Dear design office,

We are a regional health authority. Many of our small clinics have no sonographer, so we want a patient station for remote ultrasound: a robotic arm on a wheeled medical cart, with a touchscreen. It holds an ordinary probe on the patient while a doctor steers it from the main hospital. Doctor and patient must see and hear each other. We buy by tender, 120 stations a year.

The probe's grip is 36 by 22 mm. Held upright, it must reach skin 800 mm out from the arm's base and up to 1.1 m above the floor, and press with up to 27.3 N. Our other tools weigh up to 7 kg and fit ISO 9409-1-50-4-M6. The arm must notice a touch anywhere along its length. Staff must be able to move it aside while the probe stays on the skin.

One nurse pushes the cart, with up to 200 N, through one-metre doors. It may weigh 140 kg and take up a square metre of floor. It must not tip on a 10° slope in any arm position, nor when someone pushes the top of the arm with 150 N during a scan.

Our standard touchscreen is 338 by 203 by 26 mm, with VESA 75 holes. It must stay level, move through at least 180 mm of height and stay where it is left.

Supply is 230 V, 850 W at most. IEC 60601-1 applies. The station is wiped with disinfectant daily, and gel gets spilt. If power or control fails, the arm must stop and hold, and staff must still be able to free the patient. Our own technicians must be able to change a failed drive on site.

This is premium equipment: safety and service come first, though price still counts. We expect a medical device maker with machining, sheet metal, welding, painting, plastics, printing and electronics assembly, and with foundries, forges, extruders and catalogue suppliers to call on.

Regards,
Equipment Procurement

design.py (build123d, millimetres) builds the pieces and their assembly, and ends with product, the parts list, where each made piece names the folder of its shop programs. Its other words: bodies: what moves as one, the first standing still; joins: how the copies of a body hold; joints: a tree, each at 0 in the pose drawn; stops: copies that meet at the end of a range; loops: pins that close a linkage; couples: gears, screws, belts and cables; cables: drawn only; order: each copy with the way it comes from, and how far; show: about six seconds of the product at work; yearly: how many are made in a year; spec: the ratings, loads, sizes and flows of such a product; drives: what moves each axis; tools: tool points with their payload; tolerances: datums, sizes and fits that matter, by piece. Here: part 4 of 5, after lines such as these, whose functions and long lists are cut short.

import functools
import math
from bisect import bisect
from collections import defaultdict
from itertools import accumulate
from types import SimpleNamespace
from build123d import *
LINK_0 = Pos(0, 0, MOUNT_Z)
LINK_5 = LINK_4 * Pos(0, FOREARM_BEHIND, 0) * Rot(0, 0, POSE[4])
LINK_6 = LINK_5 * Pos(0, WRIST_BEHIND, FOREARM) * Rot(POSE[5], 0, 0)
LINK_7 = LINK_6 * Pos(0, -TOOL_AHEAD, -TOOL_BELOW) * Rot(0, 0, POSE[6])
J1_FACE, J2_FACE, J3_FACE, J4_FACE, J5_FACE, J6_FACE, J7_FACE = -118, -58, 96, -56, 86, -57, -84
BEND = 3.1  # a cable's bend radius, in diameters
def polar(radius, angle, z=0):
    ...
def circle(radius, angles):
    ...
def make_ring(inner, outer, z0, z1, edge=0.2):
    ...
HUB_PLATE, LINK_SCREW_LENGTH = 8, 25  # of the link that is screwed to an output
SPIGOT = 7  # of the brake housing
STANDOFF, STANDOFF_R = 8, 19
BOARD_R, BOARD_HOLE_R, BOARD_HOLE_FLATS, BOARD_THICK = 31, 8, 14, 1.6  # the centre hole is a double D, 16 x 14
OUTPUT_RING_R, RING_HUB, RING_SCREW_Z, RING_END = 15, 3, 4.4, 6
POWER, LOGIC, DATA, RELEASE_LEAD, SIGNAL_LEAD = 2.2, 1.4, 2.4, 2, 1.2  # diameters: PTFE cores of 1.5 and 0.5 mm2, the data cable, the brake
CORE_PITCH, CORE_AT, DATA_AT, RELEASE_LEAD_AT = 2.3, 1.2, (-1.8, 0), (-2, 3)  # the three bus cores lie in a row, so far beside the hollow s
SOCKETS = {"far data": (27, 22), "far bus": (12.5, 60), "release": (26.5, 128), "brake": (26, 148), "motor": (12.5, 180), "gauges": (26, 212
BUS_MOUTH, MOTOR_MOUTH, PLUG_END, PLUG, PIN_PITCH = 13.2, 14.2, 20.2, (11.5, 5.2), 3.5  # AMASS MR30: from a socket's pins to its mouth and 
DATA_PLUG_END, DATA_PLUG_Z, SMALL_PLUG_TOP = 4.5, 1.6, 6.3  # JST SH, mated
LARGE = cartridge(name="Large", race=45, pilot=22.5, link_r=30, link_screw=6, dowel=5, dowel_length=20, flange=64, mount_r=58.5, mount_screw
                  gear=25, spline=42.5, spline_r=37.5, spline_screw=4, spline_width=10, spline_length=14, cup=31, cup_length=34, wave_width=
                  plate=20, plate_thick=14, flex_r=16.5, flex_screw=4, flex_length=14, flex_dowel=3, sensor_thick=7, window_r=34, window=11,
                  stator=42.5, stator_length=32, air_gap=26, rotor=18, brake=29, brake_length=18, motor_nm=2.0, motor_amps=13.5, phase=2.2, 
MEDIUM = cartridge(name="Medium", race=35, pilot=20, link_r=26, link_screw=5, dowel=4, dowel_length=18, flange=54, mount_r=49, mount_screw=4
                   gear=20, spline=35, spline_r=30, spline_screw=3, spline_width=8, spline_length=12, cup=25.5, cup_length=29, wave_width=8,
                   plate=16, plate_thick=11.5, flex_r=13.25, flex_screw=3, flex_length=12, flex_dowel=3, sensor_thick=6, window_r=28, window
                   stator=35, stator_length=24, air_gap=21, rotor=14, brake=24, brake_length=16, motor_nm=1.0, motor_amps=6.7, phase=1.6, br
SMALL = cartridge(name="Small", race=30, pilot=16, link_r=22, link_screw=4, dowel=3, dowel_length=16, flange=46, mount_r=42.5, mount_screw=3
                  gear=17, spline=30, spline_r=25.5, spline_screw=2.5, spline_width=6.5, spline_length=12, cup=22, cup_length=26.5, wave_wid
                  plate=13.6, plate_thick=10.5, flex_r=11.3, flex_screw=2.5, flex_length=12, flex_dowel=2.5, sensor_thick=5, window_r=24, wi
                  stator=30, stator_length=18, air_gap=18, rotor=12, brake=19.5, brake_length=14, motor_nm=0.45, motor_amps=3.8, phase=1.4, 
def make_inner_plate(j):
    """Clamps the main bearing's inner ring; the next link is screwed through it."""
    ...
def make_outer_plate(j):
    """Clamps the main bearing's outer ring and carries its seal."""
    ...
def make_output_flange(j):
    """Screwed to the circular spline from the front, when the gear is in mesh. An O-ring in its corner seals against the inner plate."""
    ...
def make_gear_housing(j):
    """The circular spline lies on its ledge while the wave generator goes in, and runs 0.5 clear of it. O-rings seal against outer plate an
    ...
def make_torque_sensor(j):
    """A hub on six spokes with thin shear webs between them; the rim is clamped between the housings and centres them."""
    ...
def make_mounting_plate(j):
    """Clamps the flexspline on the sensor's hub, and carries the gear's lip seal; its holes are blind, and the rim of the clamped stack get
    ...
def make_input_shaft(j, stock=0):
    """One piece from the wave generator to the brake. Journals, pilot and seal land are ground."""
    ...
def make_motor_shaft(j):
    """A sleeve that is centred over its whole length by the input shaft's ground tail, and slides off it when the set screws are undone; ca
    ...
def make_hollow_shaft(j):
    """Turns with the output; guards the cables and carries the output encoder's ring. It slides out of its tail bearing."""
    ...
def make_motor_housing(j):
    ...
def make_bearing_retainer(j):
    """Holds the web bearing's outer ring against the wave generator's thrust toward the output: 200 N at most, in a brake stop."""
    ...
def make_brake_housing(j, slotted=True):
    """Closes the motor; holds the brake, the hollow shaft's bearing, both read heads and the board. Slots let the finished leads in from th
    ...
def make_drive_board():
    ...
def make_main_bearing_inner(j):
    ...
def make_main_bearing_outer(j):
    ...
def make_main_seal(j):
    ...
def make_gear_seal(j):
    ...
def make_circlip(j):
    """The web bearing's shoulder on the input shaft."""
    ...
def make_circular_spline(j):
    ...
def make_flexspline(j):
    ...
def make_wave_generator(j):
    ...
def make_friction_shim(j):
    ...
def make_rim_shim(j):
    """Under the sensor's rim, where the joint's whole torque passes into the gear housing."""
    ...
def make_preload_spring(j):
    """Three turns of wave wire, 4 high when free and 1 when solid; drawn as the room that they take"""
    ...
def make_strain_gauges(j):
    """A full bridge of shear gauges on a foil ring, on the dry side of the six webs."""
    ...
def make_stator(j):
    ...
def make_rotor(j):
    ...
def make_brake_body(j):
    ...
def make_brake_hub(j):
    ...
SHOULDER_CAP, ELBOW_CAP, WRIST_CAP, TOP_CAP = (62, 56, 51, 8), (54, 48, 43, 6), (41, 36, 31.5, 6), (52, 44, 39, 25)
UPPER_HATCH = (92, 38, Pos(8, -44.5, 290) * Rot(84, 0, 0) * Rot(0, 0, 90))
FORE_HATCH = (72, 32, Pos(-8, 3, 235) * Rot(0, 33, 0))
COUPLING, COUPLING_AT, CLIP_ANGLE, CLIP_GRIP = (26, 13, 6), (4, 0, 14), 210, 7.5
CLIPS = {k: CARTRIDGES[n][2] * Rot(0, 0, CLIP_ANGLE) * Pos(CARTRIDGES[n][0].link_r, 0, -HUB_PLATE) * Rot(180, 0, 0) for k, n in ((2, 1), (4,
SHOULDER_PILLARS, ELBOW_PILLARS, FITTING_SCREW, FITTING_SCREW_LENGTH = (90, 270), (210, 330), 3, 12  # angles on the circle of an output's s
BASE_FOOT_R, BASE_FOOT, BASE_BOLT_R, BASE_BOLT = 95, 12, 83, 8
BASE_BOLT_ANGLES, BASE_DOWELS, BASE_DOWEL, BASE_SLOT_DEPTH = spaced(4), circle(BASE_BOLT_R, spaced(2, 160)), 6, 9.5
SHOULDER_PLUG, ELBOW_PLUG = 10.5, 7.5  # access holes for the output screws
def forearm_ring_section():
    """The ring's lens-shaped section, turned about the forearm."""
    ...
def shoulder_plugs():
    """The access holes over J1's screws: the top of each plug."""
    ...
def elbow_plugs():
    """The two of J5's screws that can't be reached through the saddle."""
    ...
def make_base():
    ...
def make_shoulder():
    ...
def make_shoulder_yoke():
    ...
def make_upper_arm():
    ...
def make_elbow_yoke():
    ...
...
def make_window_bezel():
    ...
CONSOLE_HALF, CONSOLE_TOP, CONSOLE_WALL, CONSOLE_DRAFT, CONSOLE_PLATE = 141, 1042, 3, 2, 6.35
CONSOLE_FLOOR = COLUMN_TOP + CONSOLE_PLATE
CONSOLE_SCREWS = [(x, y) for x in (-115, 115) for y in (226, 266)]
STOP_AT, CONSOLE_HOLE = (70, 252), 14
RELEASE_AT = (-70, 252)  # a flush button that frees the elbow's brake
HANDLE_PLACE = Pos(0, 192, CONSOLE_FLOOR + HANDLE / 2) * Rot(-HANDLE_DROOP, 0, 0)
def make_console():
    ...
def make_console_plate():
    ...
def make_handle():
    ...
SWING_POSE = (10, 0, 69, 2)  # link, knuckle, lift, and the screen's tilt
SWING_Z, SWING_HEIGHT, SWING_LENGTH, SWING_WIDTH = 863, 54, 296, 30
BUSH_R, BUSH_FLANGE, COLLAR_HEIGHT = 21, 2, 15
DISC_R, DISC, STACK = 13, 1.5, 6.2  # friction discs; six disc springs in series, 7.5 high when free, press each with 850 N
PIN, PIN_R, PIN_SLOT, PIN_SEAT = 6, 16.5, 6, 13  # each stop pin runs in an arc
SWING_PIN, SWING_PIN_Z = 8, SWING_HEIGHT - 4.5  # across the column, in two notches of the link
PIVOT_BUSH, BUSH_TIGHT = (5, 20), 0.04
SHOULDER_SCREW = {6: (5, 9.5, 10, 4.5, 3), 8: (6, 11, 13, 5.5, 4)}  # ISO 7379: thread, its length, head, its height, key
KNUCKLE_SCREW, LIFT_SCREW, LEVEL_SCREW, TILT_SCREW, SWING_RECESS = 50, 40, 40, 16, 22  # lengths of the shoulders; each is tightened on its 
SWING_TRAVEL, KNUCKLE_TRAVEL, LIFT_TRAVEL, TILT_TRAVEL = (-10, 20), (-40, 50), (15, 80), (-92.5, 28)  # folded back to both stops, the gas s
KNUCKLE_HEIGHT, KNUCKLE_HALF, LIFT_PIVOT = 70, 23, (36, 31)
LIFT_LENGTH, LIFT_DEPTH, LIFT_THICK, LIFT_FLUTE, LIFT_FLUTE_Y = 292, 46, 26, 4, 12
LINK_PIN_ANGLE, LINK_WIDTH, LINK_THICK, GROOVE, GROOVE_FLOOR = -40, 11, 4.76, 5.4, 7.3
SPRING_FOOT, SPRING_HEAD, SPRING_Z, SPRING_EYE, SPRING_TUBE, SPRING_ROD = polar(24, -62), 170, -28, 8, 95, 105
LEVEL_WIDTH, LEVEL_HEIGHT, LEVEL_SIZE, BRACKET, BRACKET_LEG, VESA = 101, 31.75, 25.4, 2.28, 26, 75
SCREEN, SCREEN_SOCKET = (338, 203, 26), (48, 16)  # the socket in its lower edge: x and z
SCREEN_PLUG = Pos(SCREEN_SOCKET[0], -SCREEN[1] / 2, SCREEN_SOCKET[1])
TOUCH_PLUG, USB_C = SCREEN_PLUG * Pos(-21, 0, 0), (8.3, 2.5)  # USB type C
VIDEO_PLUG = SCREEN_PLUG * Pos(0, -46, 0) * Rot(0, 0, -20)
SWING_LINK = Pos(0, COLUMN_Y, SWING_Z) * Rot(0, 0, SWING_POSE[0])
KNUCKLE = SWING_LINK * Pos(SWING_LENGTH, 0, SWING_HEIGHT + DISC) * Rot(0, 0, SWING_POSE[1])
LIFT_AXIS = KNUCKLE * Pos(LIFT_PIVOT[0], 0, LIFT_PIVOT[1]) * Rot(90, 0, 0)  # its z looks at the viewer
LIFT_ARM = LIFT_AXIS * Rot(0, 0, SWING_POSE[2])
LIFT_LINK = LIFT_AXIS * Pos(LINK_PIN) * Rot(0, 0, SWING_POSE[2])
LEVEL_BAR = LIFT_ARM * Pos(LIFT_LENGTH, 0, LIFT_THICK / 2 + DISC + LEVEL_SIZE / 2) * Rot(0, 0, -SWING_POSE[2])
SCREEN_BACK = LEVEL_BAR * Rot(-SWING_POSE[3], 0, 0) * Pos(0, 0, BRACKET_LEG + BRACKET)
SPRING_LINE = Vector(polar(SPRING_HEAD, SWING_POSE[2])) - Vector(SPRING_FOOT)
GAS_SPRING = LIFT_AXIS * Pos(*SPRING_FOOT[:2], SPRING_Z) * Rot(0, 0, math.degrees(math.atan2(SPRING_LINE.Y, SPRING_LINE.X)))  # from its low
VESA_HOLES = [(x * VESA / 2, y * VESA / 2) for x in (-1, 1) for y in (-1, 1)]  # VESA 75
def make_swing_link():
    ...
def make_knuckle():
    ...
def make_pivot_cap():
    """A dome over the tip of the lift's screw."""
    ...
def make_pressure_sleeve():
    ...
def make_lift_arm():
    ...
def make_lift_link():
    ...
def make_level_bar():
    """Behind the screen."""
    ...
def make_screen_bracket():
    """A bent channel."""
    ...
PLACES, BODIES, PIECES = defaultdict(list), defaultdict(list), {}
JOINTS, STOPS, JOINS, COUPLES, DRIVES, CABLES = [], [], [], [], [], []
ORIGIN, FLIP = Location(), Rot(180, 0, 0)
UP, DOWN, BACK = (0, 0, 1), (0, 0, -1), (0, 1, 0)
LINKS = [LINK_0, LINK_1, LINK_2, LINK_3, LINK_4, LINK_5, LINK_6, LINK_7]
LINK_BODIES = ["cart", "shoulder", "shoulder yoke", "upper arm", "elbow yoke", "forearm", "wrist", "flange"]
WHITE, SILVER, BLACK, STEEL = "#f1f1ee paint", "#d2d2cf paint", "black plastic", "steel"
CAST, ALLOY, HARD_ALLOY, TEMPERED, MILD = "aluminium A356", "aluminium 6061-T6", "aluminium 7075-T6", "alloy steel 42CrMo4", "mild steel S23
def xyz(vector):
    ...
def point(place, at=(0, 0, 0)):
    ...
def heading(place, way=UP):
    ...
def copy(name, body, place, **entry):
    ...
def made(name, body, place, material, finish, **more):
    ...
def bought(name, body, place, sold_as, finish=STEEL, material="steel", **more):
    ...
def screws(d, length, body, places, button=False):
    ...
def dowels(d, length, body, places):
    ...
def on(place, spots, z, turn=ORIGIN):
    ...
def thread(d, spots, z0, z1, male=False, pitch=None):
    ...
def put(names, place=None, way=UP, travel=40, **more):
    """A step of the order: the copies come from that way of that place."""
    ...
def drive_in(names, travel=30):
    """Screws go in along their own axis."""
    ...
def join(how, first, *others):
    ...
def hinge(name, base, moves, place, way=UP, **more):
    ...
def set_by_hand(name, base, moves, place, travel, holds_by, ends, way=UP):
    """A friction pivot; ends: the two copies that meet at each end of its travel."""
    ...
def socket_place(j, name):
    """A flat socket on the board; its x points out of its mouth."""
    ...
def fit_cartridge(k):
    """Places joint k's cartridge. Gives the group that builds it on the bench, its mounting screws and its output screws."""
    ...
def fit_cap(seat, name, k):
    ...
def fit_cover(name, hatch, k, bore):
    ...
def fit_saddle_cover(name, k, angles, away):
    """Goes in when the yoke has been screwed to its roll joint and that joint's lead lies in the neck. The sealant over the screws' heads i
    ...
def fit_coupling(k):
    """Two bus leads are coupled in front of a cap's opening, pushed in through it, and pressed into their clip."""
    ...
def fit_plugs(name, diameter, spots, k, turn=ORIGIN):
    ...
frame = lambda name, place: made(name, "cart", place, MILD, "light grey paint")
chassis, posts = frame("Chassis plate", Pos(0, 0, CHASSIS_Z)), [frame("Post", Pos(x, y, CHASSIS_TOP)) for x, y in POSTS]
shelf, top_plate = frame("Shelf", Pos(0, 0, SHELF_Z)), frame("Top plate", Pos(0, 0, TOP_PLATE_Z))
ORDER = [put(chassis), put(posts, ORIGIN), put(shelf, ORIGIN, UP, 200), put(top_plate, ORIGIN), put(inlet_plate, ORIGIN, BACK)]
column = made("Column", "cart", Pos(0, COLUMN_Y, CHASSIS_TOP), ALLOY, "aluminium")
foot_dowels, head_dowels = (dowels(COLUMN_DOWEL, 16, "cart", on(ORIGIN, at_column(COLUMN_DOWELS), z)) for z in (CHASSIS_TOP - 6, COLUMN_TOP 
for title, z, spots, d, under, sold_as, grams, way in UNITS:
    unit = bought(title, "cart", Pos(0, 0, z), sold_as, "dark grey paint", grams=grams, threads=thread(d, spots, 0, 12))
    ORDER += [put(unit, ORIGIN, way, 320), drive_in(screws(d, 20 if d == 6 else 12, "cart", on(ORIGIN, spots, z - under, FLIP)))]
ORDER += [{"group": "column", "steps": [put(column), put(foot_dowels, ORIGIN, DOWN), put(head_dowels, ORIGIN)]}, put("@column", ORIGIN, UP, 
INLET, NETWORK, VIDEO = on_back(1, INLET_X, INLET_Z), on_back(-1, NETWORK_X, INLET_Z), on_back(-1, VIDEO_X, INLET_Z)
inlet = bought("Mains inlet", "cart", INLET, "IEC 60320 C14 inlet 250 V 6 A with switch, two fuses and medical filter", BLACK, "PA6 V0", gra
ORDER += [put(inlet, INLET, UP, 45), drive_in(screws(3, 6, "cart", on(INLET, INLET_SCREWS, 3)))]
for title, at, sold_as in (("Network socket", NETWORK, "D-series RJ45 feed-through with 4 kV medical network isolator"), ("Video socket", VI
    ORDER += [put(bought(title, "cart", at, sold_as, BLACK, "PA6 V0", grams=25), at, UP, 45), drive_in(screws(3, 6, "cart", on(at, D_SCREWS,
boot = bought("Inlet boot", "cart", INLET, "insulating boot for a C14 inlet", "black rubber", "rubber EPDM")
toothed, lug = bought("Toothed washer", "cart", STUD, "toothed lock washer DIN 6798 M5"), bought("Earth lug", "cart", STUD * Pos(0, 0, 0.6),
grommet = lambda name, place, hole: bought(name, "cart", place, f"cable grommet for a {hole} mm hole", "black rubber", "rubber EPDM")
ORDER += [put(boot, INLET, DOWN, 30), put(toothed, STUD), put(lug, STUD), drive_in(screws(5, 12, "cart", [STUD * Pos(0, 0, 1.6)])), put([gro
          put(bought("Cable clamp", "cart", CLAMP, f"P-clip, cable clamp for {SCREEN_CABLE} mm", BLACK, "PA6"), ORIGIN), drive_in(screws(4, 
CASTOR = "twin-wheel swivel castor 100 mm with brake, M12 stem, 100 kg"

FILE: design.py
for n, at in enumerate(LEGS, 1):
    swivel = at * Pos(LEG_REACH, 0, 0)
    axle = swivel * toward_back(CASTOR_TRAIL, 0, WHEEL_R)
    castor = [bought("Castor stem", "cart", swivel, CASTOR, grams=110, threads=thread(12, [(0, 0)], CASTOR_HEIGHT, CASTOR_HEIGHT + 20, True)),
              bought("Castor body", f"castor {n}", swivel, CASTOR, "#f1f1ee plastic", "PA6", grams=230), bought("Castor wheels", f"wheels {n}", axle, CASTOR, "#d8d9dc plastic", "PA6", grams=330)]
    hinge(f"swivel {n}", "cart", f"castor {n}", swivel)
    hinge(f"roll {n}", f"castor {n}", f"wheels {n}", axle, holds_by=[castor[2], castor[1]])
    ORDER += [put(made("Leg", "cart", at, "cast iron", WHITE), ORIGIN, DOWN), drive_in(screws(10, 30, "cart", on(at, [(x, 0) for x in LEG_SCREWS], CHASSIS_Z - 18, FLIP)), 60), put(castor, ORIGIN, DOWN)]
camera = bought("Depth camera", "cart", LINK_0, "depth camera with stand, USB 5 V 2 W", BLACK, "aluminium", grams=130, threads=thread(4, CAMERA_SCREWS, 0, 10))
ORDER += [put(camera, ORIGIN), drive_in(screws(4, 20, "cart", on(ORIGIN, CAMERA_SCREWS, TOP_PLATE_Z, FLIP)))]

# The arm, from the base out. The yokes are screwed to their roll joints through the open saddle, which is closed before they go on.
CASTINGS = [made(name, body, at, CAST, WHITE) for name, body, at in zip(("Base", "Shoulder", "Shoulder yoke", "Upper arm", "Elbow yoke", "Forearm", "Wrist"), LINK_BODIES, LINKS)]
J1, J2, J3, J4, J5, J6, J7 = JOINT = [fit_cartridge(k) for k in range(7)]
base_dowels = dowels(BASE_DOWEL, 20, "cart", on(LINK_0, BASE_DOWELS, -PLATE + 1))
join("press", top_plate, *base_dowels)
ring = made("Forearm ring", "forearm", LINK_5 * forearm_ring_section()[0], "silicone", "#2c2b29 plastic")
ORDER += [
    *(joint.bench for joint in JOINT),
    put(base_dowels, ORIGIN), put(CASTINGS[0], ORIGIN), drive_in(screws(BASE_BOLT, 22, "cart", on(LINK_0, circle(BASE_BOLT_R, BASE_BOLT_ANGLES), BASE_FOOT))), *J1.seat,
    put(CASTINGS[1], J1.c, DOWN), drive_in(J1.link, 220), fit_plugs("Shoulder plug", SHOULDER_PLUG, shoulder_plugs(), 1), *J2.seat,
    {"group": "upper arm", "steps": [put(CASTINGS[3]), *J3.seat, *J4.seat, put(CASTINGS[2], J3.c, DOWN), drive_in(J3.link, 120), *fit_saddle_cover("Shoulder", 2, SHOULDER_PILLARS, (0, 0, -40))]},
    put("@upper arm", J2.c, DOWN, 150), drive_in(J2.link, 70),
    {"group": "forearm", "steps": [
        put(CASTINGS[5]), put(ring, in_place="opened"), *J5.seat, put(CASTINGS[4], J5.c, DOWN), drive_in(J5.link, 100), fit_plugs("Elbow plug", ELBOW_PLUG, elbow_plugs(), 4, FLIP),
        *fit_saddle_cover("Elbow", 4, ELBOW_PILLARS, (0, -26, -35))]},
    put("@forearm", J4.c, DOWN, 150), drive_in(J4.link, 70),
    {"group": "wrist", "steps": [put(CASTINGS[6]), *J6.seat, *J7.seat]},
    put("@wrist", J6.c), drive_in(J6.link, 80),
    *fit_coupling(2), *fit_coupling(4), *fit_coupling(5),
    *fit_cap("shoulder", "Shoulder cap", 1), *fit_cap("shoulder yoke", "Elbow cap", 2), *fit_cap("elbow", "Elbow cap", 3), *fit_cap("elbow yoke", "Wrist cap", 4),
    *fit_cap("forearm", "Wrist cap", 5), *fit_cap("wrist", "Wrist cap", 6), *fit_cap("top", "Top cap", 6),
    *fit_cover("Upper arm cover", UPPER_HATCH, 3, 56), *fit_cover("Forearm cover", FORE_HATCH, 5, 40)]

# Tool flange and probe holder
tool_flange, flange_ring = (made(name, "flange", LINK_7, HARD_ALLOY, "chrome") for name in ("Tool flange", "Flange ring"))
rim_dowel = dowels(RIM_DOWEL, 6, "flange", on(LINK_7, [RIM_DOWEL_SPOT], RIM_Z - 1.5))
adapter, holder = made("Holder adapter", "flange", LINK_7, ALLOY, WHITE), made("Holder body", "flange", LINK_7, "PA12", WHITE)
jaw, probe = made("Holder jaw", "flange", LINK_7, "PA12", WHITE), bought("Probe", "flange", LINK_7, "convex ultrasound probe 3.5 MHz", "#e4dfd0 plastic", "ABS", grams=160, prop=True)
pads = [made("Holder pad", "flange", LINK_7 * toward_back(0, y, PAD_Z), "rubber EPDM", "light grey rubber") for y in (HOLDER_BACK, JAW_Y - PAD)]
inserts = [copy("Insert", "flange", LINK_7 * toward_back(x, -31, z), bought="INSERT M4x8") for x, z in ((-JAW_SCREW_X, PAD_Z), (JAW_SCREW_X, PAD_Z), CLIP_AT)]
thumbs = [bought("Thumb screw", "flange", LINK_7 * toward_back(x, JAW_Y + JAW_THICK, PAD_Z), "knurled thumb screw DIN 464 M4x35", threads=thread(4, [(0, 0)], 0, -35, True)) for x in (-JAW_SCREW_X, JAW_SCREW_X)]
tool_dowel = dowels(TOOL_DOWEL, 12, "flange", on(LINK_7, circle(TOOL_BOLT_R, [TOOL_DOWEL_ANGLE]), -7))
socket = bought("Tool socket", "flange", LINK_7 * SOCKET_SIDE, "M8 panel feed-through socket, 4 pins, 24 V and data, mounting thread M8x0.5", "brass", "brass", grams=6, threads=thread(SOCKET_THREAD, [(0, 0)], TOOL_RECESS, SOCKET_BACK, True, SOCKET_PITCH))
socket_nut = bought("Socket nut", "flange", LINK_7 * SOCKET_SIDE * Pos(0, 0, TOOL_RECESS + SOCKET_WALL), "panel nut M8x0.5", "brass", "brass", threads=thread(SOCKET_THREAD, [(0, 0)], 0, SOCKET_NUT, False, SOCKET_PITCH))
tool_plug = bought("Tool plug", "flange", LINK_7 * SOCKET_SIDE, "keyed push-pull plug 7 mm, 4 pins, with a 2 A fuse in its lead", BLACK, "PA6", grams=2)
join("press", socket, tool_plug)
join("press", holder, *inserts)  # knurled, and melted in
join("press", adapter, *tool_dowel)
join("press", flange_ring, *rim_dowel)
join("glue", holder, pads[0])
join("glue", jaw, pads[1])
ORDER += [
    {"group": "flange ring", "steps": [put(flange_ring), put(rim_dowel, LINK_7, DOWN)]}, put("@flange ring", LINK_7, DOWN), drive_in(J7.link),
    {"group": "tool flange", "steps": [put(tool_flange), put(socket, LINK_7 * SOCKET_SIDE, DOWN), *(put(piece, path=[heading(LINK_7, (-back, 0, 0)), heading(LINK_7, (0, 0, 40))]) for piece, back in ((socket_nut, 7), (tool_plug, 4)))]}, put("@tool flange", LINK_7, DOWN),
    drive_in(screws(3, 8, "flange", on(LINK_7, circle(RIM_BOLT_R, RIM_ANGLES), RIM_Z - 3, FLIP), button=True)),
    {"group": "holder", "steps": [
        put(holder), put(inserts, LINK_7, BACK), put(pads[0], LINK_7, BACK), put(adapter, LINK_7, BACK), put(tool_dowel, LINK_7),
        drive_in(screws(4, 16, "flange", on(LINK_7, HOLDER_SCREWS, -ADAPTER - 7, FLIP)), 175)]},
    put("@holder", LINK_7, DOWN), drive_in(screws(6, 16, "flange", on(LINK_7, circle(TOOL_BOLT_R, TOOL_ANGLES), 6.5 - ADAPTER, FLIP))),
    put(made("Cable clip", "flange", LINK_7, "PA12", WHITE), LINK_7, BACK), drive_in(screws(4, 16, "flange", [LINK_7 * toward_back(CLIP_AT[0], -20, CLIP_AT[1])], button=True)),
    put(probe, LINK_7, BACK), {"group": "jaw", "steps": [put(jaw), put(pads[1], LINK_7, (0, -1, 0))]}, put("@jaw", LINK_7, BACK), drive_in(thumbs, 45)]

# The cart's covers
SPACER_THREADS = thread(4, [(0, 0)], 0, -8, True) + thread(4, [(0, 0)], SPACER, SPACER - 12)
(HUMP_Y, HUMP_Z, _), (_, BACK_Z, _) = SHELL_SIDE[4:6]
HUMP_SLOPE = math.degrees(math.atan2(BACK_Z - HUMP_Z, BACK_Y - HUMP_Y))
LEAD_GROMMET = Pos(0, LEAD_HOLE_Y, HUMP_Z + (LEAD_HOLE_Y - HUMP_Y) * math.tan(math.radians(HUMP_SLOPE))) * Rot(HUMP_SLOPE, 0, 0) * Pos(0, 0, -SHELL_WALL - 0.4)


def fit_panel(names, feet, way):
    """A cover goes on spacers, which are screwed into rivet nuts in the posts."""
    nuts = [bought("Rivet nut", "cart", p, "knurled rivet nut M4", "zinc steel", threads=thread(4, [(0, 0)], RIVET_NUT_HEAD, -10)) for p in feet]
    for nut, p in zip(nuts, feet):
        join("crimp", min(zip(posts, POSTS), key=lambda pair: math.dist(pair[1], point(p)[:2]))[0], nut)  # upset behind the wall with a setting tool
    spacers = [bought("Spacer", "cart", p * Pos(0, 0, RIVET_NUT_HEAD), f"hexagon standoff M4x{SPACER}, male and female", threads=SPACER_THREADS) for p in feet]
    return [drive_in(nuts), drive_in(spacers), put(names, ORIGIN, way, 200), drive_in(screws(4, 10, "cart", [p * Pos(0, 0, RIVET_NUT_HEAD + SPACER + SHELL_WALL) for p in feet], button=True))]


silicone = lambda name, profile: bought(name, "cart", ORIGIN, f"self-adhesive silicone {profile}, cut to length", "#d9dad6 rubber", "silicone")
collar_seals, seam = [silicone(name, "L-profile") for name in ("Base seal", "Column seal")], [silicone(f"Seam seal {name}", "T-profile") for name in ("front", "deck", "hump", "back")]
shells = [made(title, "cart", ORIGIN, "ABS V0", "#f1f1ee plastic") for title in ("Right shell", "Left shell")]
join("glue", CASTINGS[0], collar_seals[0])
join("glue", column, collar_seals[1])
join("glue", shells[0], *seam)
ORDER += [put(collar_seals, in_place="wound"), {"group": "right shell", "steps": [put(shells[0]), put(seam, ORIGIN, (-1, 0, 0))]}]
for shell, side in (("@right shell", 1), (shells[1], -1)):
    feet = [Pos(side * (POST_X + POST / 2), y, z) * Rot(0, side * 90, 0) for y in POST_YS for z in SHELL_SCREW_ZS]
    ORDER += [*fit_panel(shell, feet, (side, 0, 0)), drive_in(screws(4, 8, "cart", [on_back(side, x, z, SHELL_WALL) for x, z in BACK_SCREWS], button=True))]
    if side > 0:  # the second shell closes round the grommet
        ORDER += [put(grommet("Shell grommet", LEAD_GROMMET, LEAD_HOLE), ORIGIN, (-1, 0, 0))]
panel = made("Front panel", "cart", PANEL_PLACE, "ABS V0", "#9b9d9b plastic")
window = made("Window", "cart", PANEL_PLACE * Pos(0, WINDOW_Z, -PANEL_RECESS - SHELL_WALL - 2), "acrylic", "#3b2a16 plastic")
speaker = bought("Speaker", "cart", PANEL_PLACE * Pos(0, GRILLE_Z, -PANEL_RECESS - SHELL_WALL), "loudspeaker 66 mm, 4 ohm 3 W", BLACK, grams=70)
microphone = bought("Microphone", "cart", PANEL_PLACE * Pos(MICROPHONE_X, GRILLE_Z, -PANEL_RECESS - SHELL_WALL), "electret microphone 9.7 mm in a rubber holder, 3 V", BLACK, "aluminium", grams=2)
bezel = made("Window bezel", "cart", PANEL_PLACE * Pos(0, WINDOW_Z, -PANEL_RECESS - SHELL_WALL), "acrylic", BLACK)
join("glue", panel, window, speaker, microphone)
join("glue", window, bezel)
ORDER += [{"group": "front panel", "steps": [put(panel), put([window, speaker, microphone], PANEL_PLACE, DOWN), put(bezel, PANEL_PLACE)]},
          *fit_panel("@front panel", [Pos(x, POST_YS[0] - POST / 2, z) * Rot(90, 0, 0) for x, z in panel_screws()], (0, -1, 0))]

# Swing arm and screen. A brass-tipped screw drags on the column. At the other pivots a shoulder screw holds a stack of disc springs on friction discs;
# the faces that these bear on are left bare of paint. Each stack is drawn as the room that it takes
COLLAR_AT = SWING_LINK * Pos(0, 0, -BUSH_FLANGE - COLLAR_HEIGHT)
swing = lambda name, body, place: made(name, body, place, ALLOY, SILVER)
disc = lambda body, place: bought("Friction disc", body, place, "friction disc 26x8.4x1.5", "dark grey plastic", "phenolic laminate")
ON_COLUMN = Pos(-COLUMN / 2 - 10, 0, 0) * Rot(0, -90, 0)
stop_pin = lambda d, length, body, place: bought(f"Stop pin {d}x{length}", body, place, f"hardened dowel pin ISO 8734 {d}x{length}", material="bearing steel 100Cr6")
collar = bought("Collar", "cart", COLLAR_AT, "shaft collar 38.1x57x15", threads=[{"male": False, "d": 6, "pitch": 1, "from": [-28.5, 0, COLLAR_HEIGHT / 2], "to": [-COLUMN / 2, 0, COLLAR_HEIGHT / 2]}])
link, bush = swing("Swing link", "swing link", SWING_LINK), bought("Swing bush", "swing link", SWING_LINK, "flanged plain bush 38.1x42x40", "dark grey plastic", "acetal (POM)")
knuckle, lift, bar = swing("Knuckle", "knuckle", KNUCKLE), swing("Lift arm", "lift arm", LIFT_ARM), swing("Level bar", "level bar", LEVEL_BAR)
bracket = made("Screen bracket", "screen", SCREEN_BACK, "aluminium 5052-H32", "black paint")
MONITOR = "touchscreen 12.5 inch, 12 V 10 W, HDMI and USB, VESA 75"
screen = [bought("Screen case", "screen", SCREEN_BACK, MONITOR, "#e9e9e9 plastic", "ABS", grams=1050, threads=thread(4, VESA_HOLES, 0, 8)), bought("Screen glass", "screen", SCREEN_BACK, MONITOR, "#16181c plastic", "glass", grams=300)]
drag = bought("Drag screw", "swing link", SWING_LINK * Pos(0, 0, SWING_HEIGHT - 8) * ON_COLUMN, "set screw M6x10 with brass tip and locking patch", threads=thread(6, [(0, 0)], 0, -10, True))
pivot, top = KNUCKLE * Pos(0, 0, SWING_RECESS - SWING_HEIGHT - DISC) * FLIP, LIFT_ARM * Pos(LIFT_LENGTH, 0, 0)
knuckle_disc, level_disc = disc("knuckle", KNUCKLE * Pos(0, 0, -DISC)), disc("level bar", top * Pos(0, 0, LIFT_THICK / 2))
lift_discs = [disc("knuckle", LIFT_ARM * Pos(0, 0, z)) for z in (LIFT_THICK / 2, -LIFT_THICK / 2 - DISC)]
tilt_ends = [LEVEL_BAR * Rot(0, side * 90, 0) * Pos(0, 0, LEVEL_WIDTH / 2) for side in (1, -1)]
tilt_discs = [disc("level bar", p) for p in tilt_ends]
pivot_bush = lambda body, place: bought("Pivot bush", body, place, "plain bush 8x10x20", "dark grey plastic", "acetal (POM)")
link_bush, lift_bushes = pivot_bush("swing link", SWING_LINK * Pos(SWING_LENGTH, 0, SWING_HEIGHT - PIVOT_BUSH[1])), [pivot_bush("lift arm", p * Pos(0, 0, -PIVOT_BUSH[1] / 2)) for p in (LIFT_ARM, top)]
pins = [stop_pin(PIN, 20, "swing link", SWING_LINK * Pos(SWING_LENGTH - PIN_R, 0, SWING_HEIGHT - PIN_SEAT)),
        stop_pin(PIN, 45, "knuckle", LIFT_LINK * Pos(0, 0, -22.5)),
        stop_pin(PIN, 45, "level bar", LIFT_LINK * Pos(LIFT_LENGTH, 0, -6)),
        stop_pin(SWING_PIN, 55, "cart", toward_back(0, COLUMN_Y - 27.5, SWING_Z + SWING_PIN_Z))]
REAR = LIFT_ARM * FLIP  # its z looks away from the viewer
sleeve, cap = made("Pressure sleeve", "knuckle", REAR * Pos(0, 0, LIFT_THICK / 2 + DISC), ALLOY, "aluminium"), made("Pivot cap", "knuckle", LIFT_ARM * Pos(0, 0, KNUCKLE_HALF), "PA12", SILVER)
lift_link = made("Lift link", "lift link", LIFT_LINK * Pos(0, 0, -LINK_THICK / 2), MILD, "blackened steel")
GAS_SPRING_NAME, SPRING_TOP = "gas spring 6/15 with eyes, 200 N, 196 long, stroke 60", GAS_SPRING * Pos(SPRING_LINE.length, 0, 0)
gas_spring = [bought("Gas spring rod", "spring rod", GAS_SPRING, GAS_SPRING_NAME, grams=25), bought("Gas spring tube", "spring tube", SPRING_TOP * Rot(0, 0, 180), GAS_SPRING_NAME, "black paint", grams=50)]
spring_spacer = bought("Spring spacer", "lift arm", REAR * Pos(SPRING_HEAD, 0, LIFT_THICK / 2), "spacer 6.2x10x10", "black plastic", "PA6")
screen_plug = bought("Screen plug", "screen", SCREEN_BACK * SCREEN_PLUG, "angled HDMI adapter", BLACK, "PVC", grams=10)
touch_plug = bought("Touch plug", "screen", SCREEN_BACK * TOUCH_PLUG, "angled USB-C plug of the touch lead", BLACK, "PVC", grams=4)
video_plug = bought("Video plug", "screen", SCREEN_BACK * VIDEO_PLUG, "HDMI plug of the video cable", "#8b8d94 plastic", "PVC", grams=12)
join("press", link, bush, link_bush, pins[0])
tie = bought("Cable tie", "lift arm", LIFT_ARM, "cable tie 4.5 mm", "#f4f4f0 plastic", "PA6", flexible=True)
join("tie", tie, lift)
join("press", knuckle, pins[1])
join("glue", knuckle, cap)
join("press", lift, *lift_bushes)
join("press", bar, pins[2])
join("press", column, pins[3])
join("press", screen_plug, screen[0], video_plug)
join("press", touch_plug, screen[0])


def shoulder_screw(d, length, body, place):
    size, tip = SHOULDER_SCREW[d][0], -length - SHOULDER_SCREW[d][1]
    return drive_in([bought(f"Shoulder screw {d}x{length}", body, place, f"shoulder screw ISO 7379 {d}x{length}, M{size}", "zinc steel", threads=thread(size, [(0, 0)], -length, tip, True))], 20 - tip)


def fit_pivot(body, place, length):
    springs = bought("Disc springs", body, place, "six disc springs DIN 2093 16x8.2x0.9 in series, free 7.5, 850 N at 6.2", "blackened steel", "spring steel", grams=6)
    return [put(springs, place), shoulder_screw(8, length, body, place * Pos(0, 0, STACK))]


ORDER += [
    put(collar, ORIGIN, UP, 170), drive_in([copy("Set screw", "cart", COLLAR_AT * Pos(0, 0, COLLAR_HEIGHT / 2) * ON_COLUMN, bought="ISO4026 M6x10")], 15),
    {"group": "swing link", "steps": [put(link), put(bush, ORIGIN, DOWN, 50), put([link_bush, pins[0]], ORIGIN), put(knuckle_disc, ORIGIN), put(knuckle, ORIGIN), *fit_pivot("knuckle", pivot, KNUCKLE_SCREW)]},
    put("@swing link", ORIGIN, UP, 150), put(pins[3], ORIGIN, BACK, 60), drive_in([drag], 15),
    {"group": "level bar", "steps": [put(bar), put(pins[2], top, DOWN, 50)]},
    {"group": "lift arm", "steps": [
        put(lift), put(lift_bushes, LIFT_ARM), put(lift_link, LIFT_ARM, (0, -1, 0)), put(level_disc, top), put("@level bar", top), *fit_pivot("level bar", top * Pos(0, 0, -LIFT_THICK / 2) * FLIP, LEVEL_SCREW)]},
    put("@lift arm", KNUCKLE, (1, 0, 0), 60), put(lift_discs, KNUCKLE, (1, 0, 0), 60), put(pins[1], REAR, UP, 50), put(sleeve, REAR),
    *fit_pivot("knuckle", REAR * Pos(0, 0, LIFT_SCREW - STACK - LIFT_THICK / 2 - DISC), LIFT_SCREW), put(cap, LIFT_ARM), put(tie, in_place="tied"), put(spring_spacer, REAR), put(gas_spring, REAR),
    shoulder_screw(6, 10, "knuckle", LIFT_AXIS * Pos(*SPRING_FOOT[:2], -KNUCKLE_HALF - 10) * FLIP), shoulder_screw(6, 20, "lift arm", REAR * Pos(SPRING_HEAD, 0, LIFT_THICK / 2 + 20)),
    *(put(d, p) for d, p in zip(tilt_discs, tilt_ends)),
    {"group": "screen", "steps": [put(screen), put(bracket, SCREEN_BACK, DOWN), drive_in(screws(4, 8, "screen", on(SCREEN_BACK, VESA_HOLES, -BRACKET, FLIP)))]},
    put("@screen", SCREEN_BACK, UP, 60), *(step for p in tilt_ends for step in fit_pivot("level bar", p * Pos(0, 0, DISC + BRACKET), TILT_SCREW)),
    put([screen_plug, touch_plug], SCREEN_BACK, (0, -1, 0), 15), put(video_plug, SCREEN_BACK * VIDEO_PLUG, (1, 0, 0), 15)]
set_by_hand("swing", "cart", "swing link", SWING_LINK, [a - SWING_POSE[0] for a in SWING_TRAVEL], [drag, column], [[link, pins[3]]] * 2)
set_by_hand("knuckle", "swing link", "knuckle", KNUCKLE, [a - SWING_POSE[1] for a in KNUCKLE_TRAVEL], [knuckle_disc, link], [[knuckle, pins[0]]] * 2)
set_by_hand("lift", "knuckle", "lift arm", LIFT_ARM, [a - SWING_POSE[2] for a in LIFT_TRAVEL], [lift_discs[0], lift], [[lift, pins[1]]] * 2)
hinge("level", "lift arm", "level bar", top)
hinge("link", "knuckle", "lift link", LIFT_LINK)
hinge("spring foot", "knuckle", "spring rod", GAS_SPRING)
JOINTS.append({"name": "spring stroke", "type": "slide", "on": "spring rod", "moves": "spring tube", "at": point(GAS_SPRING), "axis": heading(GAS_SPRING, (1, 0, 0))})
LOOPS = [{"between": pair, "at": point(at), "axis": heading(at)} for pair, at in ((["lift link", "level bar"], LIFT_LINK * Pos(LIFT_LENGTH, 0, 0)), (["spring tube", "lift arm"], SPRING_TOP))]
set_by_hand("tilt", "level bar", "screen", LEVEL_BAR, list(TILT_TRAVEL), [tilt_discs[0], bracket], [[bracket, lift], [screen[0], lift]], (1, 0, 0))

# Handle, console and stop button
console_plate, handle = made("Console plate", "cart", Pos(0, 0, COLUMN_TOP), MILD, "#232323 paint"), made("Handle", "cart", HANDLE_PLACE, MILD, "#232323 paint")
console, STOP = made("Console", "cart", ORIGIN, "ABS V0", "#f1f1ee plastic"), Pos(*STOP_AT, CONSOLE_TOP)
STOP_NAME = "emergency stop button, 22 mm, two opening contacts, 24 V 2 A"
stop = bought("Stop button", "cart", STOP, STOP_NAME, "#d92b2b plastic", "PA6", grams=35, threads=thread(22, [(0, 0)], 0, -12, True, 1))
RELEASE = Pos(*RELEASE_AT, CONSOLE_TOP)
release = bought("Release button", "cart", RELEASE, "flush push button, 22 mm, one closing contact, 24 V 2 A", grams=30, threads=thread(22, [(0, 0)], 0, -12, True, 1))
panel_nuts = [bought("Stop nut", "cart", at, "panel nut M22x1", BLACK, "PA6", threads=thread(22, [(0, 0)], -CONSOLE_WALL, -CONSOLE_WALL - 5, False, 1)) for at in (STOP, RELEASE)]
console_inserts = [copy("Insert", "cart", p, bought="INSERT M4x8") for p in on(ORIGIN, CONSOLE_SCREWS, CONSOLE_FLOOR, FLIP)]
join("weld", console_plate, handle)  # MAG fillet welds
join("press", console, *console_inserts)  # knurled, and melted in
ORDER += [
    {"group": "handle", "steps": [put(console_plate), put(handle, ORIGIN), put(grommet("Column grommet", Pos(0, COLUMN_Y, COLUMN_TOP), CONSOLE_HOLE), ORIGIN)]}, put("@handle", ORIGIN), drive_in(screws(5, 16, "cart", on(ORIGIN, at_column(COLUMN_SCREWS), CONSOLE_FLOOR))),
    {"group": "console", "steps": [put(console), drive_in(console_inserts), put([stop, release], ORIGIN), put(panel_nuts, ORIGIN, DOWN)]}, put("@console", path=[[0, 0, 55], [0, 35, 65], [0, 200, 0]]),
    drive_in(screws(4, 14, "cart", on(ORIGIN, CONSOLE_SCREWS, COLUMN_TOP, FLIP)), 20)]


# Each cartridge comes from the bench with its own tested bus lead through its shaft. Where two such leads meet they are coupled under a cap; the coupling's contacts, 3 across,
# unlatch from its housing and pass the liner, so a worn lead is drawn out toward its board. J1's and J7's plugs pass their liners whole.
# The two leads from board to board are plugged at their buried end before that cartridge is seated. Slack and the small plugs are not drawn
def via(body, place, *spots):
    return [(body, (place * Pos(*spot)).position) for spot in spots]


def cable(d, finish, corners, radius=None):
    """A cable along straight runs between (body, corner); each corner is rounded."""
    radius, spots = radius or BEND * d, [spot for _, spot in corners]
    runs = [b - a for a, b in zip(spots, spots[1:])]
    ways = [run.normalized() for run in runs]
    wanted = [0, *(radius * math.tan(math.radians(a.get_angle(b)) / 2) for a, b in zip(ways, ways[1:])), 0]
    share = [min(run.length / (a + b + 1e-6), 1) for run, a, b in zip(runs, wanted, wanted[1:])]
    through = [(corners[0][0], spots[0], ways[0])]
    for k in range(1, len(runs)):
        cut = wanted[k] * min(share[k - 1], share[k])
        through += [(corners[k][0], spots[k] - ways[k - 1] * cut, ways[k - 1]), (corners[k][0], spots[k] + ways[k] * cut, ways[k])]
    through.append((corners[-1][0], spots[-1], ways[-1]))
    kept = [a for a, b in zip(through, through[1:]) if (a[1] - b[1]).length > 0.5] + through[-1:]
    CABLES.append({"d": d, "finish": finish, "through": [[body, xyz(spot), xyz(way)] for body, spot, way in kept]})


def at_socket(joint, socket, *spots):
    return via(joint.case, joint.c * socket_place(joint.j, socket), *spots)


def run(k, aside, *spots):
    """Through link k, so far aside in a flat bundle."""
    return via(LINK_BODIES[k], LINKS[k], *[(x, y + aside, z) for x, y, z in spots])


def coupled(k, aside, way):
    """Into a link's coupling: its end toward the joint's axis (-1) or away from it (1)."""
    return via(LINK_BODIES[k], LINKS[k] * CLIPS[k] * Pos(COUPLING_AT), *[(way * (COUPLING[0] / 2 + reach), aside, 0) for reach in (5, 0)])

for joint in JOINT:
    j, lead = joint.j, functools.partial(via, joint.case, joint.c)
    at, bell_end, gap, top = {name: angle for name, (_, angle) in SOCKETS.items()}, j.bell_z + SPIGOT + 2, j.rear_z + STANDOFF / 2, j.board_z + BOARD_THICK
    for k, angle in zip((-1, 0, 1), j.phase_angles):
        y, bend = k * PIN_PITCH, BEND * j.phase
        cable(j.phase, "#d9772b plastic", at_socket(joint, "motor", (PLUG_END, y, PLUG[1] / 2), (PLUG_END + bend, y, PLUG[1] / 2), (PLUG_END + bend, y, -bend - 1))
              + lead(polar(j.lead_r, angle, bell_end + 4), polar(j.lead_r, angle, j.stator_z + j.stator_length)))

    def thin(socket, finish, *spots):
        """From an upright socket, in an arch over the board's edge."""
        arch = top + SMALL_PLUG_TOP + BEND * SIGNAL_LEAD
        cable(SIGNAL_LEAD, finish, lead(polar(*SOCKETS[socket], top), polar(*SOCKETS[socket], arch), polar(34, at[socket], arch), *spots))

    thin("brake", "#b5302a plastic", polar(34, at["brake"], gap), polar(j.brake_lead_r, at["brake"], gap), polar(j.brake_lead_r, at["brake"], j.tail_z))
    thin("output encoder", "#3b62a8 plastic", polar(34, at["output encoder"], j.rear_z + 2.5), polar(OUTPUT_RING_R + 7, at["output encoder"], j.rear_z + 2.5))
    thin("motor encoder", "#3b62a8 plastic", polar(34, at["motor encoder"], j.board_z - 2), polar(j.lead_r, at["motor encoder"], bell_end + 3), polar(j.lead_r, at["motor encoder"], j.bell_z - 3.5), point(j.motor_head, (0.5, 4.4, 3.5)))
    thin("gauges", "#d8c23a plastic", polar(34, at["gauges"], j.board_z), polar(j.shell + 1.5, at["gauges"], bell_end + 3), polar(j.shell + 1.5, at["gauges"], j.motor_z + 2.3), polar(j.cavity - 3.5, at["gauges"], j.motor_z + 2.3), polar(j.window_r - 1, at["gauges"], j.motor_z + 0.7))

# The bus: 48 V, 0 V, 24 V and data; row is each one's place in the flat bundle.
CONTROLLER_TOP, BUNDLE_PITCH = CHASSIS_TOP + CONTROLLER[0][2], CORE_PITCH + 0.2
TO_COUPLING, OVER_SADDLE = HUB_PLATE + COUPLING_AT[2], 14.5  # how far a lead runs out of an output before it turns
YOKE_RUN, UPPER_RUN = [(-62, 0, J3_FACE - OVER_SADDLE), (-78, 0, 65)], [(22, 5, 340), (48, -22, 395)]
for row, d, finish in ((-1, POWER, "#b5302a plastic"), (0, POWER, "black rubber"), (1, LOGIC, "#3b62a8 plastic"), (2, DATA, "#3f8f4f plastic")):
    is_data, side, aside = d == DATA, -row * CORE_PITCH, (row - 1) * BUNDLE_PITCH

    def through_shaft(joint, beyond):
        """From the near socket down the hollow shaft, in which it twists, and so far out of the output."""
        top, near = joint.j.board_z + BOARD_THICK, joint.c * Rot(0, 0, SOCKETS["near bus"][1])
        x, y, z = (*DATA_AT, 8.7) if is_data else (CORE_AT, -side, PLUG[1] / 2)
        start = [(2, 0, DATA_PLUG_Z), (DATA_PLUG_END + 4.3, 0, DATA_PLUG_Z), (DATA_PLUG_END + 9.5, 0, z)] if is_data else [(PLUG_END, side, z)]
        return at_socket(joint, "near data" if is_data else "near bus", *start) + via(joint.case, near, (x, y, top + z)) + via(joint.out, near, (x, y, -beyond))

    def far(joint, *rises):
        """Out of the far socket, and from there so far up or down along the cartridge."""
        x, y, z = (DATA_PLUG_END + 7.5, 0, DATA_PLUG_Z) if is_data else (PLUG_END + 7, side, PLUG[1] / 2)
        return at_socket(joint, "far data" if is_data else "far bus", (2 if is_data else PLUG_END, y, z), *[(x, y, z + rise) for rise in (0, *rises)])

    cable(d, finish, far(J1, 60) + via("cart", ORIGIN, (10 * row - 5, -20, SHELF_Z + 30), (10 * row - 5, -20, CONTROLLER_TOP)))
    cable(d, finish, through_shaft(J1, 30) + run(1, aside, (66, 0, -56)) + far(J2, -13)[::-1])
    cable(d, finish, through_shaft(J2, TO_COUPLING) + coupled(2, aside, -1))
    cable(d, finish, through_shaft(J3, OVER_SADDLE) + run(2, aside, *YOKE_RUN) + coupled(2, aside, 1))
    cable(d, finish, far(J3, 25) + run(3, aside, *UPPER_RUN) + far(J4, -13)[::-1])
    cable(d, finish, through_shaft(J4, TO_COUPLING) + coupled(4, aside, -1))
    cable(d, finish, through_shaft(J5, 27) + run(4, aside, (-20, 57, 56), (-64, 54, 50), (-72, 35, 37)) + coupled(4, aside, 1))
    cable(d, finish, far(J5) + run(5, aside, (-22, 28, 219), (-52, 10, 243), (-80, 7, 270), (-96, 11, 305), (-96, 12, 372)) + coupled(5, -aside, 1))
    cable(d, finish, through_shaft(J6, TO_COUPLING) + coupled(5, -aside, -1)[1:])
    cable(d, finish, far(J6, -22) + via("wrist", LINK_6, (18 + aside, -45, 10 + aside)) + far(J7, -14)[::-1])
    if row >= 0:  # the tool socket takes no 48 V
        x, y = DATA_AT if is_data else (CORE_AT, -side)
        cable(d, finish, through_shaft(J7, OUTPUT_Z - SOCKET_Z - x) + via("flange", LINK_7 * SOCKET_SIDE, (x, y, TOOL_PLUG_END)))

cart = functools.partial(via, "cart", ORIGIN)
TRANSFORMER_TOP, COMPUTER_Z = CHASSIS_TOP + TRANSFORMER[0][2], SHELF_Z + SHELF + 30
BATTERY_BACK = BATTERY[1][1] + BATTERY[0][1] / 2
COMPUTER_FRONT, COMPUTER_BACK = (COMPUTER[1][1] + way * COMPUTER[0][1] / 2 for way in (-1, 1))
CLAMP_Z, (MAINS_HOLE, SIGNAL_HOLE) = SHELF_Z + SHELF + SCREEN_CABLE / 2 + 1, SHELF_HOLES
cable(7, "black rubber", via("cart", INLET, (0, 0, -35), (0, 0, -75), (0, TRANSFORMER_TOP - INLET_Z, -75)))
cable(3, "#9db82e plastic", via("cart", INLET, (EARTH_X, 0, -35), (EARTH_X, 0, -60)) + cart((EARTH_STUD[0], EARTH_STUD[1] + 25, INLET_Z - 30), (EARTH_STUD[0], EARTH_STUD[1] + 25, CHASSIS_TOP + 1.6), (EARTH_STUD[0], EARTH_STUD[1] + 4.8, CHASSIS_TOP + 1.6)))
cable(7, "black rubber", cart((72, 250, TRANSFORMER_TOP), (72, 250, 420), (72, CONTROLLER[1][1] + CONTROLLER[0][1] / 2, 420)))
cable(7, "black rubber", cart((-48, 250, TRANSFORMER_TOP), (-48, 250, 480), (*MAINS_HOLE, 580), (*MAINS_HOLE, COMPUTER_Z), (MAINS_HOLE[0], COMPUTER_BACK, COMPUTER_Z)))
for socket_at, way, finish in ((NETWORK, 1, "#3f8f4f plastic"), (VIDEO, -1, "black rubber")):
    x = SIGNAL_HOLE[0] + 3.5 * way
    cable(5.5, finish, via("cart", socket_at, (0, 0, -38), (0, 0, -72)) + cart((x, 275, 500), (x, COLUMN_Y, 580), (x, COLUMN_Y, COMPUTER_Z), (x + 14, COMPUTER_BACK, COMPUTER_Z)))
cable(2.5, "black rubber", cart((65, COMPUTER_FRONT, COMPUTER_Z), (65, -40, COMPUTER_Z), (MICROPHONE_X, -100, GRILLE_Z), (MICROPHONE_X, PANEL_FACE + PANEL_RECESS + SHELL_WALL + 7, GRILLE_Z)))
cable(5, "#3f8f4f plastic", cart((-25, COMPUTER_FRONT, COMPUTER_Z), (-25, -5, COMPUTER_Z), (-25, -5, CONTROLLER_TOP)))
cable(4, "black rubber", cart((45, COMPUTER_FRONT, COMPUTER_Z), (45, -40, COMPUTER_Z), (0, -100, 775), (0, -112, 812), (0, -112, WINDOW_Z - 12.5)))
for x, finish in ((-2, "#b5302a plastic"), (2, "black rubber")):
    cable(1.6, finish, cart((x - 50, COMPUTER_FRONT, COMPUTER_Z), (x - 50, -40, COMPUTER_Z), (x - 8, -90, GRILLE_Z), (x - 8, PANEL_FACE + PANEL_RECESS + SHELL_WALL + 22, GRILLE_Z)))
    cable(3, "#d8c23a plastic", cart((x, 110, CONTROLLER_TOP), (x, 110, COLUMN_EXIT_Z), (x, COLUMN_Y, COLUMN_EXIT_Z), (3.2 * x, COLUMN_Y, SWING_Z), (3.2 * x, COLUMN_Y, SWING_Z + 70), (x, COLUMN_Y, COLUMN_TOP - 20), (x, COLUMN_Y, CONSOLE_TOP - 21), (STOP_AT[0] - 40, STOP_AT[1] - x, CONSOLE_TOP - 21), (STOP_AT[0] - 11, STOP_AT[1] - x, CONSOLE_TOP - 21)))
    side, ahead = x / 2, COLUMN_Y - 3
    cable(1.6, "#3b62a8 plastic", cart((side + 25, BATTERY_BACK, COMPUTER_Z), (side + 25, -35, COMPUTER_Z), (side + 25, -35, COLUMN_EXIT_Z + 3), (side + 25, 120, COLUMN_EXIT_Z + 3),
                                       (side, 170, COLUMN_EXIT_Z + 3), (side, ahead, COLUMN_EXIT_Z + 3), (side - 6, ahead, SWING_Z - 20), (side - 6, ahead, SWING_Z + 70), (side, ahead, COLUMN_TOP - 20),
                                       (side, ahead, CONSOLE_TOP - 21), (RELEASE_AT[0] + 40, RELEASE_AT[1] + x, CONSOLE_TOP - 21), (RELEASE_AT[0] + 11, RELEASE_AT[1] + x, CONSOLE_TOP - 21)))


def beside_bus(joint, body, z):
    """A place of the release cable in a joint's hollow shaft."""
    return via(body, joint.c * Rot(0, 0, SOCKETS["near bus"][1]), (*RELEASE_LEAD_AT, z))


# The release cable runs beside the bus from the battery to J4's brake, and touches no board on its way.
j2_arch, j4_top, (release_r, release_angle) = LARGE.board_z + BOARD_THICK + 9.5, MEDIUM.board_z + BOARD_THICK, SOCKETS["release"]
j4_arch = j4_top + SMALL_PLUG_TOP + BEND * RELEASE_LEAD
cable(RELEASE_LEAD, "#f4f4f0 plastic", cart((-20, BATTERY_BACK, COMPUTER_Z), (-20, -50, COMPUTER_Z), (-20, -5, 760)) + beside_bus(J1, J1.case, LARGE.board_z + 50) + beside_bus(J1, J1.out, -30) + run(1, 0, (66, -7, -52))
      + via(J2.case, J2.c, polar(43, 38, LARGE.board_z - 8), polar(43, 38, j2_arch)) + beside_bus(J2, J2.case, j2_arch) + beside_bus(J2, J2.out, -TO_COUPLING) + coupled(2, 2 * BUNDLE_PITCH, -1))
cable(RELEASE_LEAD, "#f4f4f0 plastic", (run(2, 2 * BUNDLE_PITCH, *YOKE_RUN) + coupled(2, 2 * BUNDLE_PITCH, 1))[::-1] + beside_bus(J3, J3.out, -OVER_SADDLE) + beside_bus(J3, J3.case, MEDIUM.board_z + 30) + run(3, 2 * BUNDLE_PITCH, *UPPER_RUN)
      + via(J4.case, J4.c, polar(42, 90, MEDIUM.board_z - 18), polar(39, release_angle, MEDIUM.board_z - 12), polar(39, release_angle, j4_arch), polar(release_r, release_angle, j4_arch), polar(release_r, release_angle, j4_top)))
# The screen's cables in spiral wrap, drawn as one: through the clamp on the shelf and the grommet in the hump, under swing link and knuckle, and along the lift arm. Video, supply and USB leave it under the screen.
cable(SCREEN_CABLE, "#e6e2d3 plastic", cart((CLAMP_AT[0], COMPUTER_BACK, CLAMP_Z), (CLAMP_AT[0], 235, CLAMP_Z), (0, LEAD_HOLE_Y, 745), (0, LEAD_HOLE_Y, 868))
      + via("swing link", SWING_LINK, (90, 48, -4), (150, 0, -8), (SWING_LENGTH + 32, 0, -9)) + via("lift arm", LIFT_ARM, (10, -48, 0), (90, -36, 0), (215, -32, 0))
      + via("screen", SCREEN_BACK, (60, -45, -22), (125, -90, -22), (172, -150, -5), (140, -182, 14), (125, -178, 16)), 35)
cable(6, "black rubber", via("screen", SCREEN_BACK, (125, -178, 16)) + via("screen", SCREEN_BACK * VIDEO_PLUG, (62, 0, 0), (51, 0, 0)))
cable(3, "black rubber", via("screen", SCREEN_BACK, (-52, -SCREEN[1] / 2, 14), (-52, -118, 14), (-20, -142, -15)) + via("lift arm", LIFT_ARM, (172, -34, 20), (150, -36, 5)))
cable(3, "black rubber", via("screen", SCREEN_BACK * TOUCH_PLUG, (0, -5, -12), (0, -5, -35)) + via("lift arm", LIFT_ARM, (200, -33, 22), (180, -33, 5)))
# The probe's cable: through the clip, in a service loop beside the wrist, and down toward the scanner. Whoever fits the probe ties the loop; the ties are left off
cable(6.4, "#eeeeea plastic", via("flange", LINK_7, (0, PROBE_Y, -66), (0, PROBE_Y, -17), (-52, -6, -17), (-56, -40, 22))
      + via("wrist", LINK_6, (-95, -103, -55), (-94, -97, 0), (-80, -88, 45), (-68, -70, 5), (-66, -58, -70)) + via("flange", LINK_7, (-30, 52, 12), (24, 42, 12), (36, 25, -85), (28, 20, -174), (18, 16, -256)), 20)


def copies(name, piece):
    return [place * piece for place in PLACES[name]]


if __name__ == "__main__":
    assembly = Compound(children=[
        *copies("Chassis plate", make_chassis_plate()),  # Chassis plate
        *copies("Post", make_post()),  # Post
        *copies("Shelf", make_shelf()),  # Shelf
        *copies("Top plate", make_top_plate()),  # Top plate
        *copies("Inlet plate", make_inlet_plate()),  # Inlet plate
        *copies("Column", make_column()),  # Column
        *copies("Leg", make_leg()),  # Leg
        *copies("Base", make_base()),  # Base
        *copies("Shoulder", make_shoulder()),  # Shoulder
        *copies("Shoulder yoke", make_shoulder_yoke()),  # Shoulder yoke
        *copies("Upper arm", make_upper_arm()),  # Upper arm
        *copies("Elbow yoke", make_elbow_yoke()),  # Elbow yoke
        *copies("Forearm", make_forearm()),  # Forearm
        *copies("Wrist", make_wrist()),  # Wrist
        *copies("Large output flange", make_output_flange(LARGE)),  # Large output flange
        *copies("Large inner plate", make_inner_plate(LARGE)),  # Large inner plate
        *copies("Large hollow shaft", make_hollow_shaft(LARGE)),  # Large hollow shaft
        *copies("Large outer plate", make_outer_plate(LARGE)),  # Large outer plate
        *copies("Large gear housing", make_gear_housing(LARGE)),  # Large gear housing
        *copies("Large torque sensor", make_torque_sensor(LARGE)),  # Large torque sensor
        *copies("Large mounting plate", make_mounting_plate(LARGE)),  # Large mounting plate
        *copies("Large motor housing", make_motor_housing(LARGE)),  # Large motor housing
        *copies("Large bearing retainer", make_bearing_retainer(LARGE)),  # Large bearing retainer
        *copies("Large brake housing", make_brake_housing(LARGE)),  # Large brake housing
        *copies("Large input shaft", make_input_shaft(LARGE)),  # Large input shaft
        *copies("Large motor shaft", make_motor_shaft(LARGE)),  # Large motor shaft
        *copies("Drive board", make_drive_board()),  # Drive board
        *copies("Medium output flange", make_output_flange(MEDIUM)),  # Medium output flange
        *copies("Medium inner plate", make_inner_plate(MEDIUM)),  # Medium inner plate
        *copies("Medium hollow shaft", make_hollow_shaft(MEDIUM)),  # Medium hollow shaft
        *copies("Medium outer plate", make_outer_plate(MEDIUM)),  # Medium outer plate
        *copies("Medium gear housing", make_gear_housing(MEDIUM)),  # Medium gear housing
        *copies("Medium torque sensor", make_torque_sensor(MEDIUM)),  # Medium torque sensor
        *copies("Medium mounting plate", make_mounting_plate(MEDIUM)),  # Medium mounting plate
        *copies("Medium motor housing", make_motor_housing(MEDIUM)),  # Medium motor housing
        *copies("Medium bearing retainer", make_bearing_retainer(MEDIUM)),  # Medium bearing retainer
        *copies("Medium brake housing", make_brake_housing(MEDIUM)),  # Medium brake housing
        *copies("Medium input shaft", make_input_shaft(MEDIUM)),  # Medium input shaft
        *copies("Medium motor shaft", make_motor_shaft(MEDIUM)),  # Medium motor shaft
        *copies("Small output flange", make_output_flange(SMALL)),  # Small output flange
        *copies("Small inner plate", make_inner_plate(SMALL)),  # Small inner plate
        *copies("Small hollow shaft", make_hollow_shaft(SMALL)),  # Small hollow shaft
        *copies("Small outer plate", make_outer_plate(SMALL)),  # Small outer plate
        *copies("Small gear housing", make_gear_housing(SMALL)),  # Small gear housing
        *copies("Small torque sensor", make_torque_sensor(SMALL)),  # Small torque sensor
        *copies("Small mounting plate", make_mounting_plate(SMALL)),  # Small mounting plate
        *copies("Small motor housing", make_motor_housing(SMALL)),  # Small motor housing
        *copies("Small bearing retainer", make_bearing_retainer(SMALL)),  # Small bearing retainer
        *copies("Small brake housing", make_brake_housing(SMALL)),  # Small brake housing
        *copies("Small input shaft", make_input_shaft(SMALL)),  # Small input shaft
        *copies("Small motor shaft", make_motor_shaft(SMALL)),  # Small motor shaft
        *copies("Forearm ring", make_forearm_ring()),  # Forearm ring
        *copies("Shoulder cap", make_cap(SHOULDER_CAP)),  # Shoulder cap
        *copies("Elbow cap", make_cap(ELBOW_CAP)),  # Elbow cap
        *copies("Wrist cap", make_cap(WRIST_CAP)),  # Wrist cap
        *copies("Top cap", make_cap(TOP_CAP)),  # Top cap
        *copies("Upper arm cover", make_upper_arm_cover()),  # Upper arm cover
        *copies("Forearm cover", make_forearm_cover()),  # Forearm cover
        *copies("Shoulder saddle cover", make_shoulder_saddle_cover()),  # Shoulder saddle cover
        *copies("Elbow saddle cover", make_elbow_saddle_cover()),  # Elbow saddle cover
        *copies("Coupling clip", make_coupling_clip()),  # Coupling clip
        *copies("Tool flange", make_tool_flange()),  # Tool flange
        *copies("Flange ring", make_flange_ring()),  # Flange ring
        *copies("Holder adapter", make_holder_adapter()),  # Holder adapter
        *copies("Holder body", make_holder_body()),  # Holder body
        *copies("Holder jaw", make_holder_jaw()),  # Holder jaw
        *copies("Holder pad", make_holder_pad()),  # Holder pad
        *copies("Cable clip", make_cable_clip()),  # Cable clip
        *copies("Right shell", make_right_shell()),  # Right shell
        *copies("Left shell", make_left_shell()),  # Left shell
        *copies("Front panel", make_front_panel()),  # Front panel
        *copies("Window", make_window()),  # Window
        *copies("Window bezel", make_window_bezel()),  # Window bezel
        *copies("Swing link", make_swing_link()),  # Swing link
        *copies("Knuckle", make_knuckle()),  # Knuckle
        *copies("Lift arm", make_lift_arm()),  # Lift arm
        *copies("Level bar", make_level_bar()),  # Level bar
        *copies("Screen bracket", make_screen_bracket()),  # Screen bracket
        *copies("Pressure sleeve", make_pressure_sleeve()),  # Pressure sleeve
        *copies("Pivot cap", make_pivot_cap()),  # Pivot cap
        *copies("Lift link", make_lift_link()),  # Lift link
        *copies("Console plate", make_console_plate()),  # Console plate
        *copies("Handle", make_handle()),  # Handle
        *copies("Console", make_console()),  # Console
        *copies("Computer", make_unit(*COMPUTER, COMPUTER_SCREWS, 5)),  # Computer

        *copies("Controller", make_unit(*CONTROLLER, CONTROLLER_SCREWS, 6)),  # Controller
        *copies("Release battery", make_unit(*BATTERY, BATTERY_SCREWS, 5)),  # Release battery
        *copies("Transformer", make_unit(*TRANSFORMER, TRANSFORMER_SCREWS, 6)),  # Transformer
        *copies("Mains inlet", make_inlet()),  # Mains inlet
        *copies("Network socket", make_panel_socket((12, 11))),  # Network socket
        *copies("Video socket", make_panel_socket((15, 5.5))),  # Video socket
        *copies("Inlet boot", make_inlet_boot()),  # Inlet boot
        *copies("Toothed washer", make_ring(2.65, 5, 0, 0.6, 0)),  # Toothed washer
        *copies("Earth lug", make_ring(2.65, 5, 0, 1, 0)),  # Earth lug
        *copies("Shelf grommet", make_grommet(SHELF_HOLE, SHELF, 21)),  # Shelf grommet
        *copies("Cable clamp", make_cable_clamp()),  # Cable clamp
        *copies("Castor stem", make_castor_stem()),  # Castor stem
        *copies("Castor body", make_castor_body()),  # Castor body
        *copies("Castor wheels", make_castor_wheels()),  # Castor wheels
        *copies("Depth camera", make_depth_camera()),  # Depth camera
        *copies("Large main bearing inner", make_main_bearing_inner(LARGE)),  # Large main bearing inner
        *copies("Large main bearing outer", make_main_bearing_outer(LARGE)),  # Large main bearing outer
        *copies("Large main seal", make_main_seal(LARGE)),  # Large main seal
        *copies("Large gear seal", make_gear_seal(LARGE)),  # Large gear seal
        *copies("Large circlip", make_circlip(LARGE)),  # Large circlip
        *copies("Large circular spline", make_circular_spline(LARGE)),  # Large circular spline
        *copies("Large flexspline", make_flexspline(LARGE)),  # Large flexspline
        *copies("Large wave generator", make_wave_generator(LARGE)),  # Large wave generator
        *copies("Large friction shim", make_friction_shim(LARGE)),  # Large friction shim
        *copies("Large rim shim", make_rim_shim(LARGE)),  # Large rim shim
        *copies("Large preload spring", make_preload_spring(LARGE)),  # Large preload spring
        *copies("Large strain gauges", make_strain_gauges(LARGE)),  # Large strain gauges
        *copies("Large stator", make_stator(LARGE)),  # Large stator
        *copies("Large rotor", make_rotor(LARGE)),  # Large rotor
        *copies("Large brake", make_brake_body(LARGE)),  # Large brake
        *copies("Large brake hub", make_brake_hub(LARGE)),  # Large brake hub
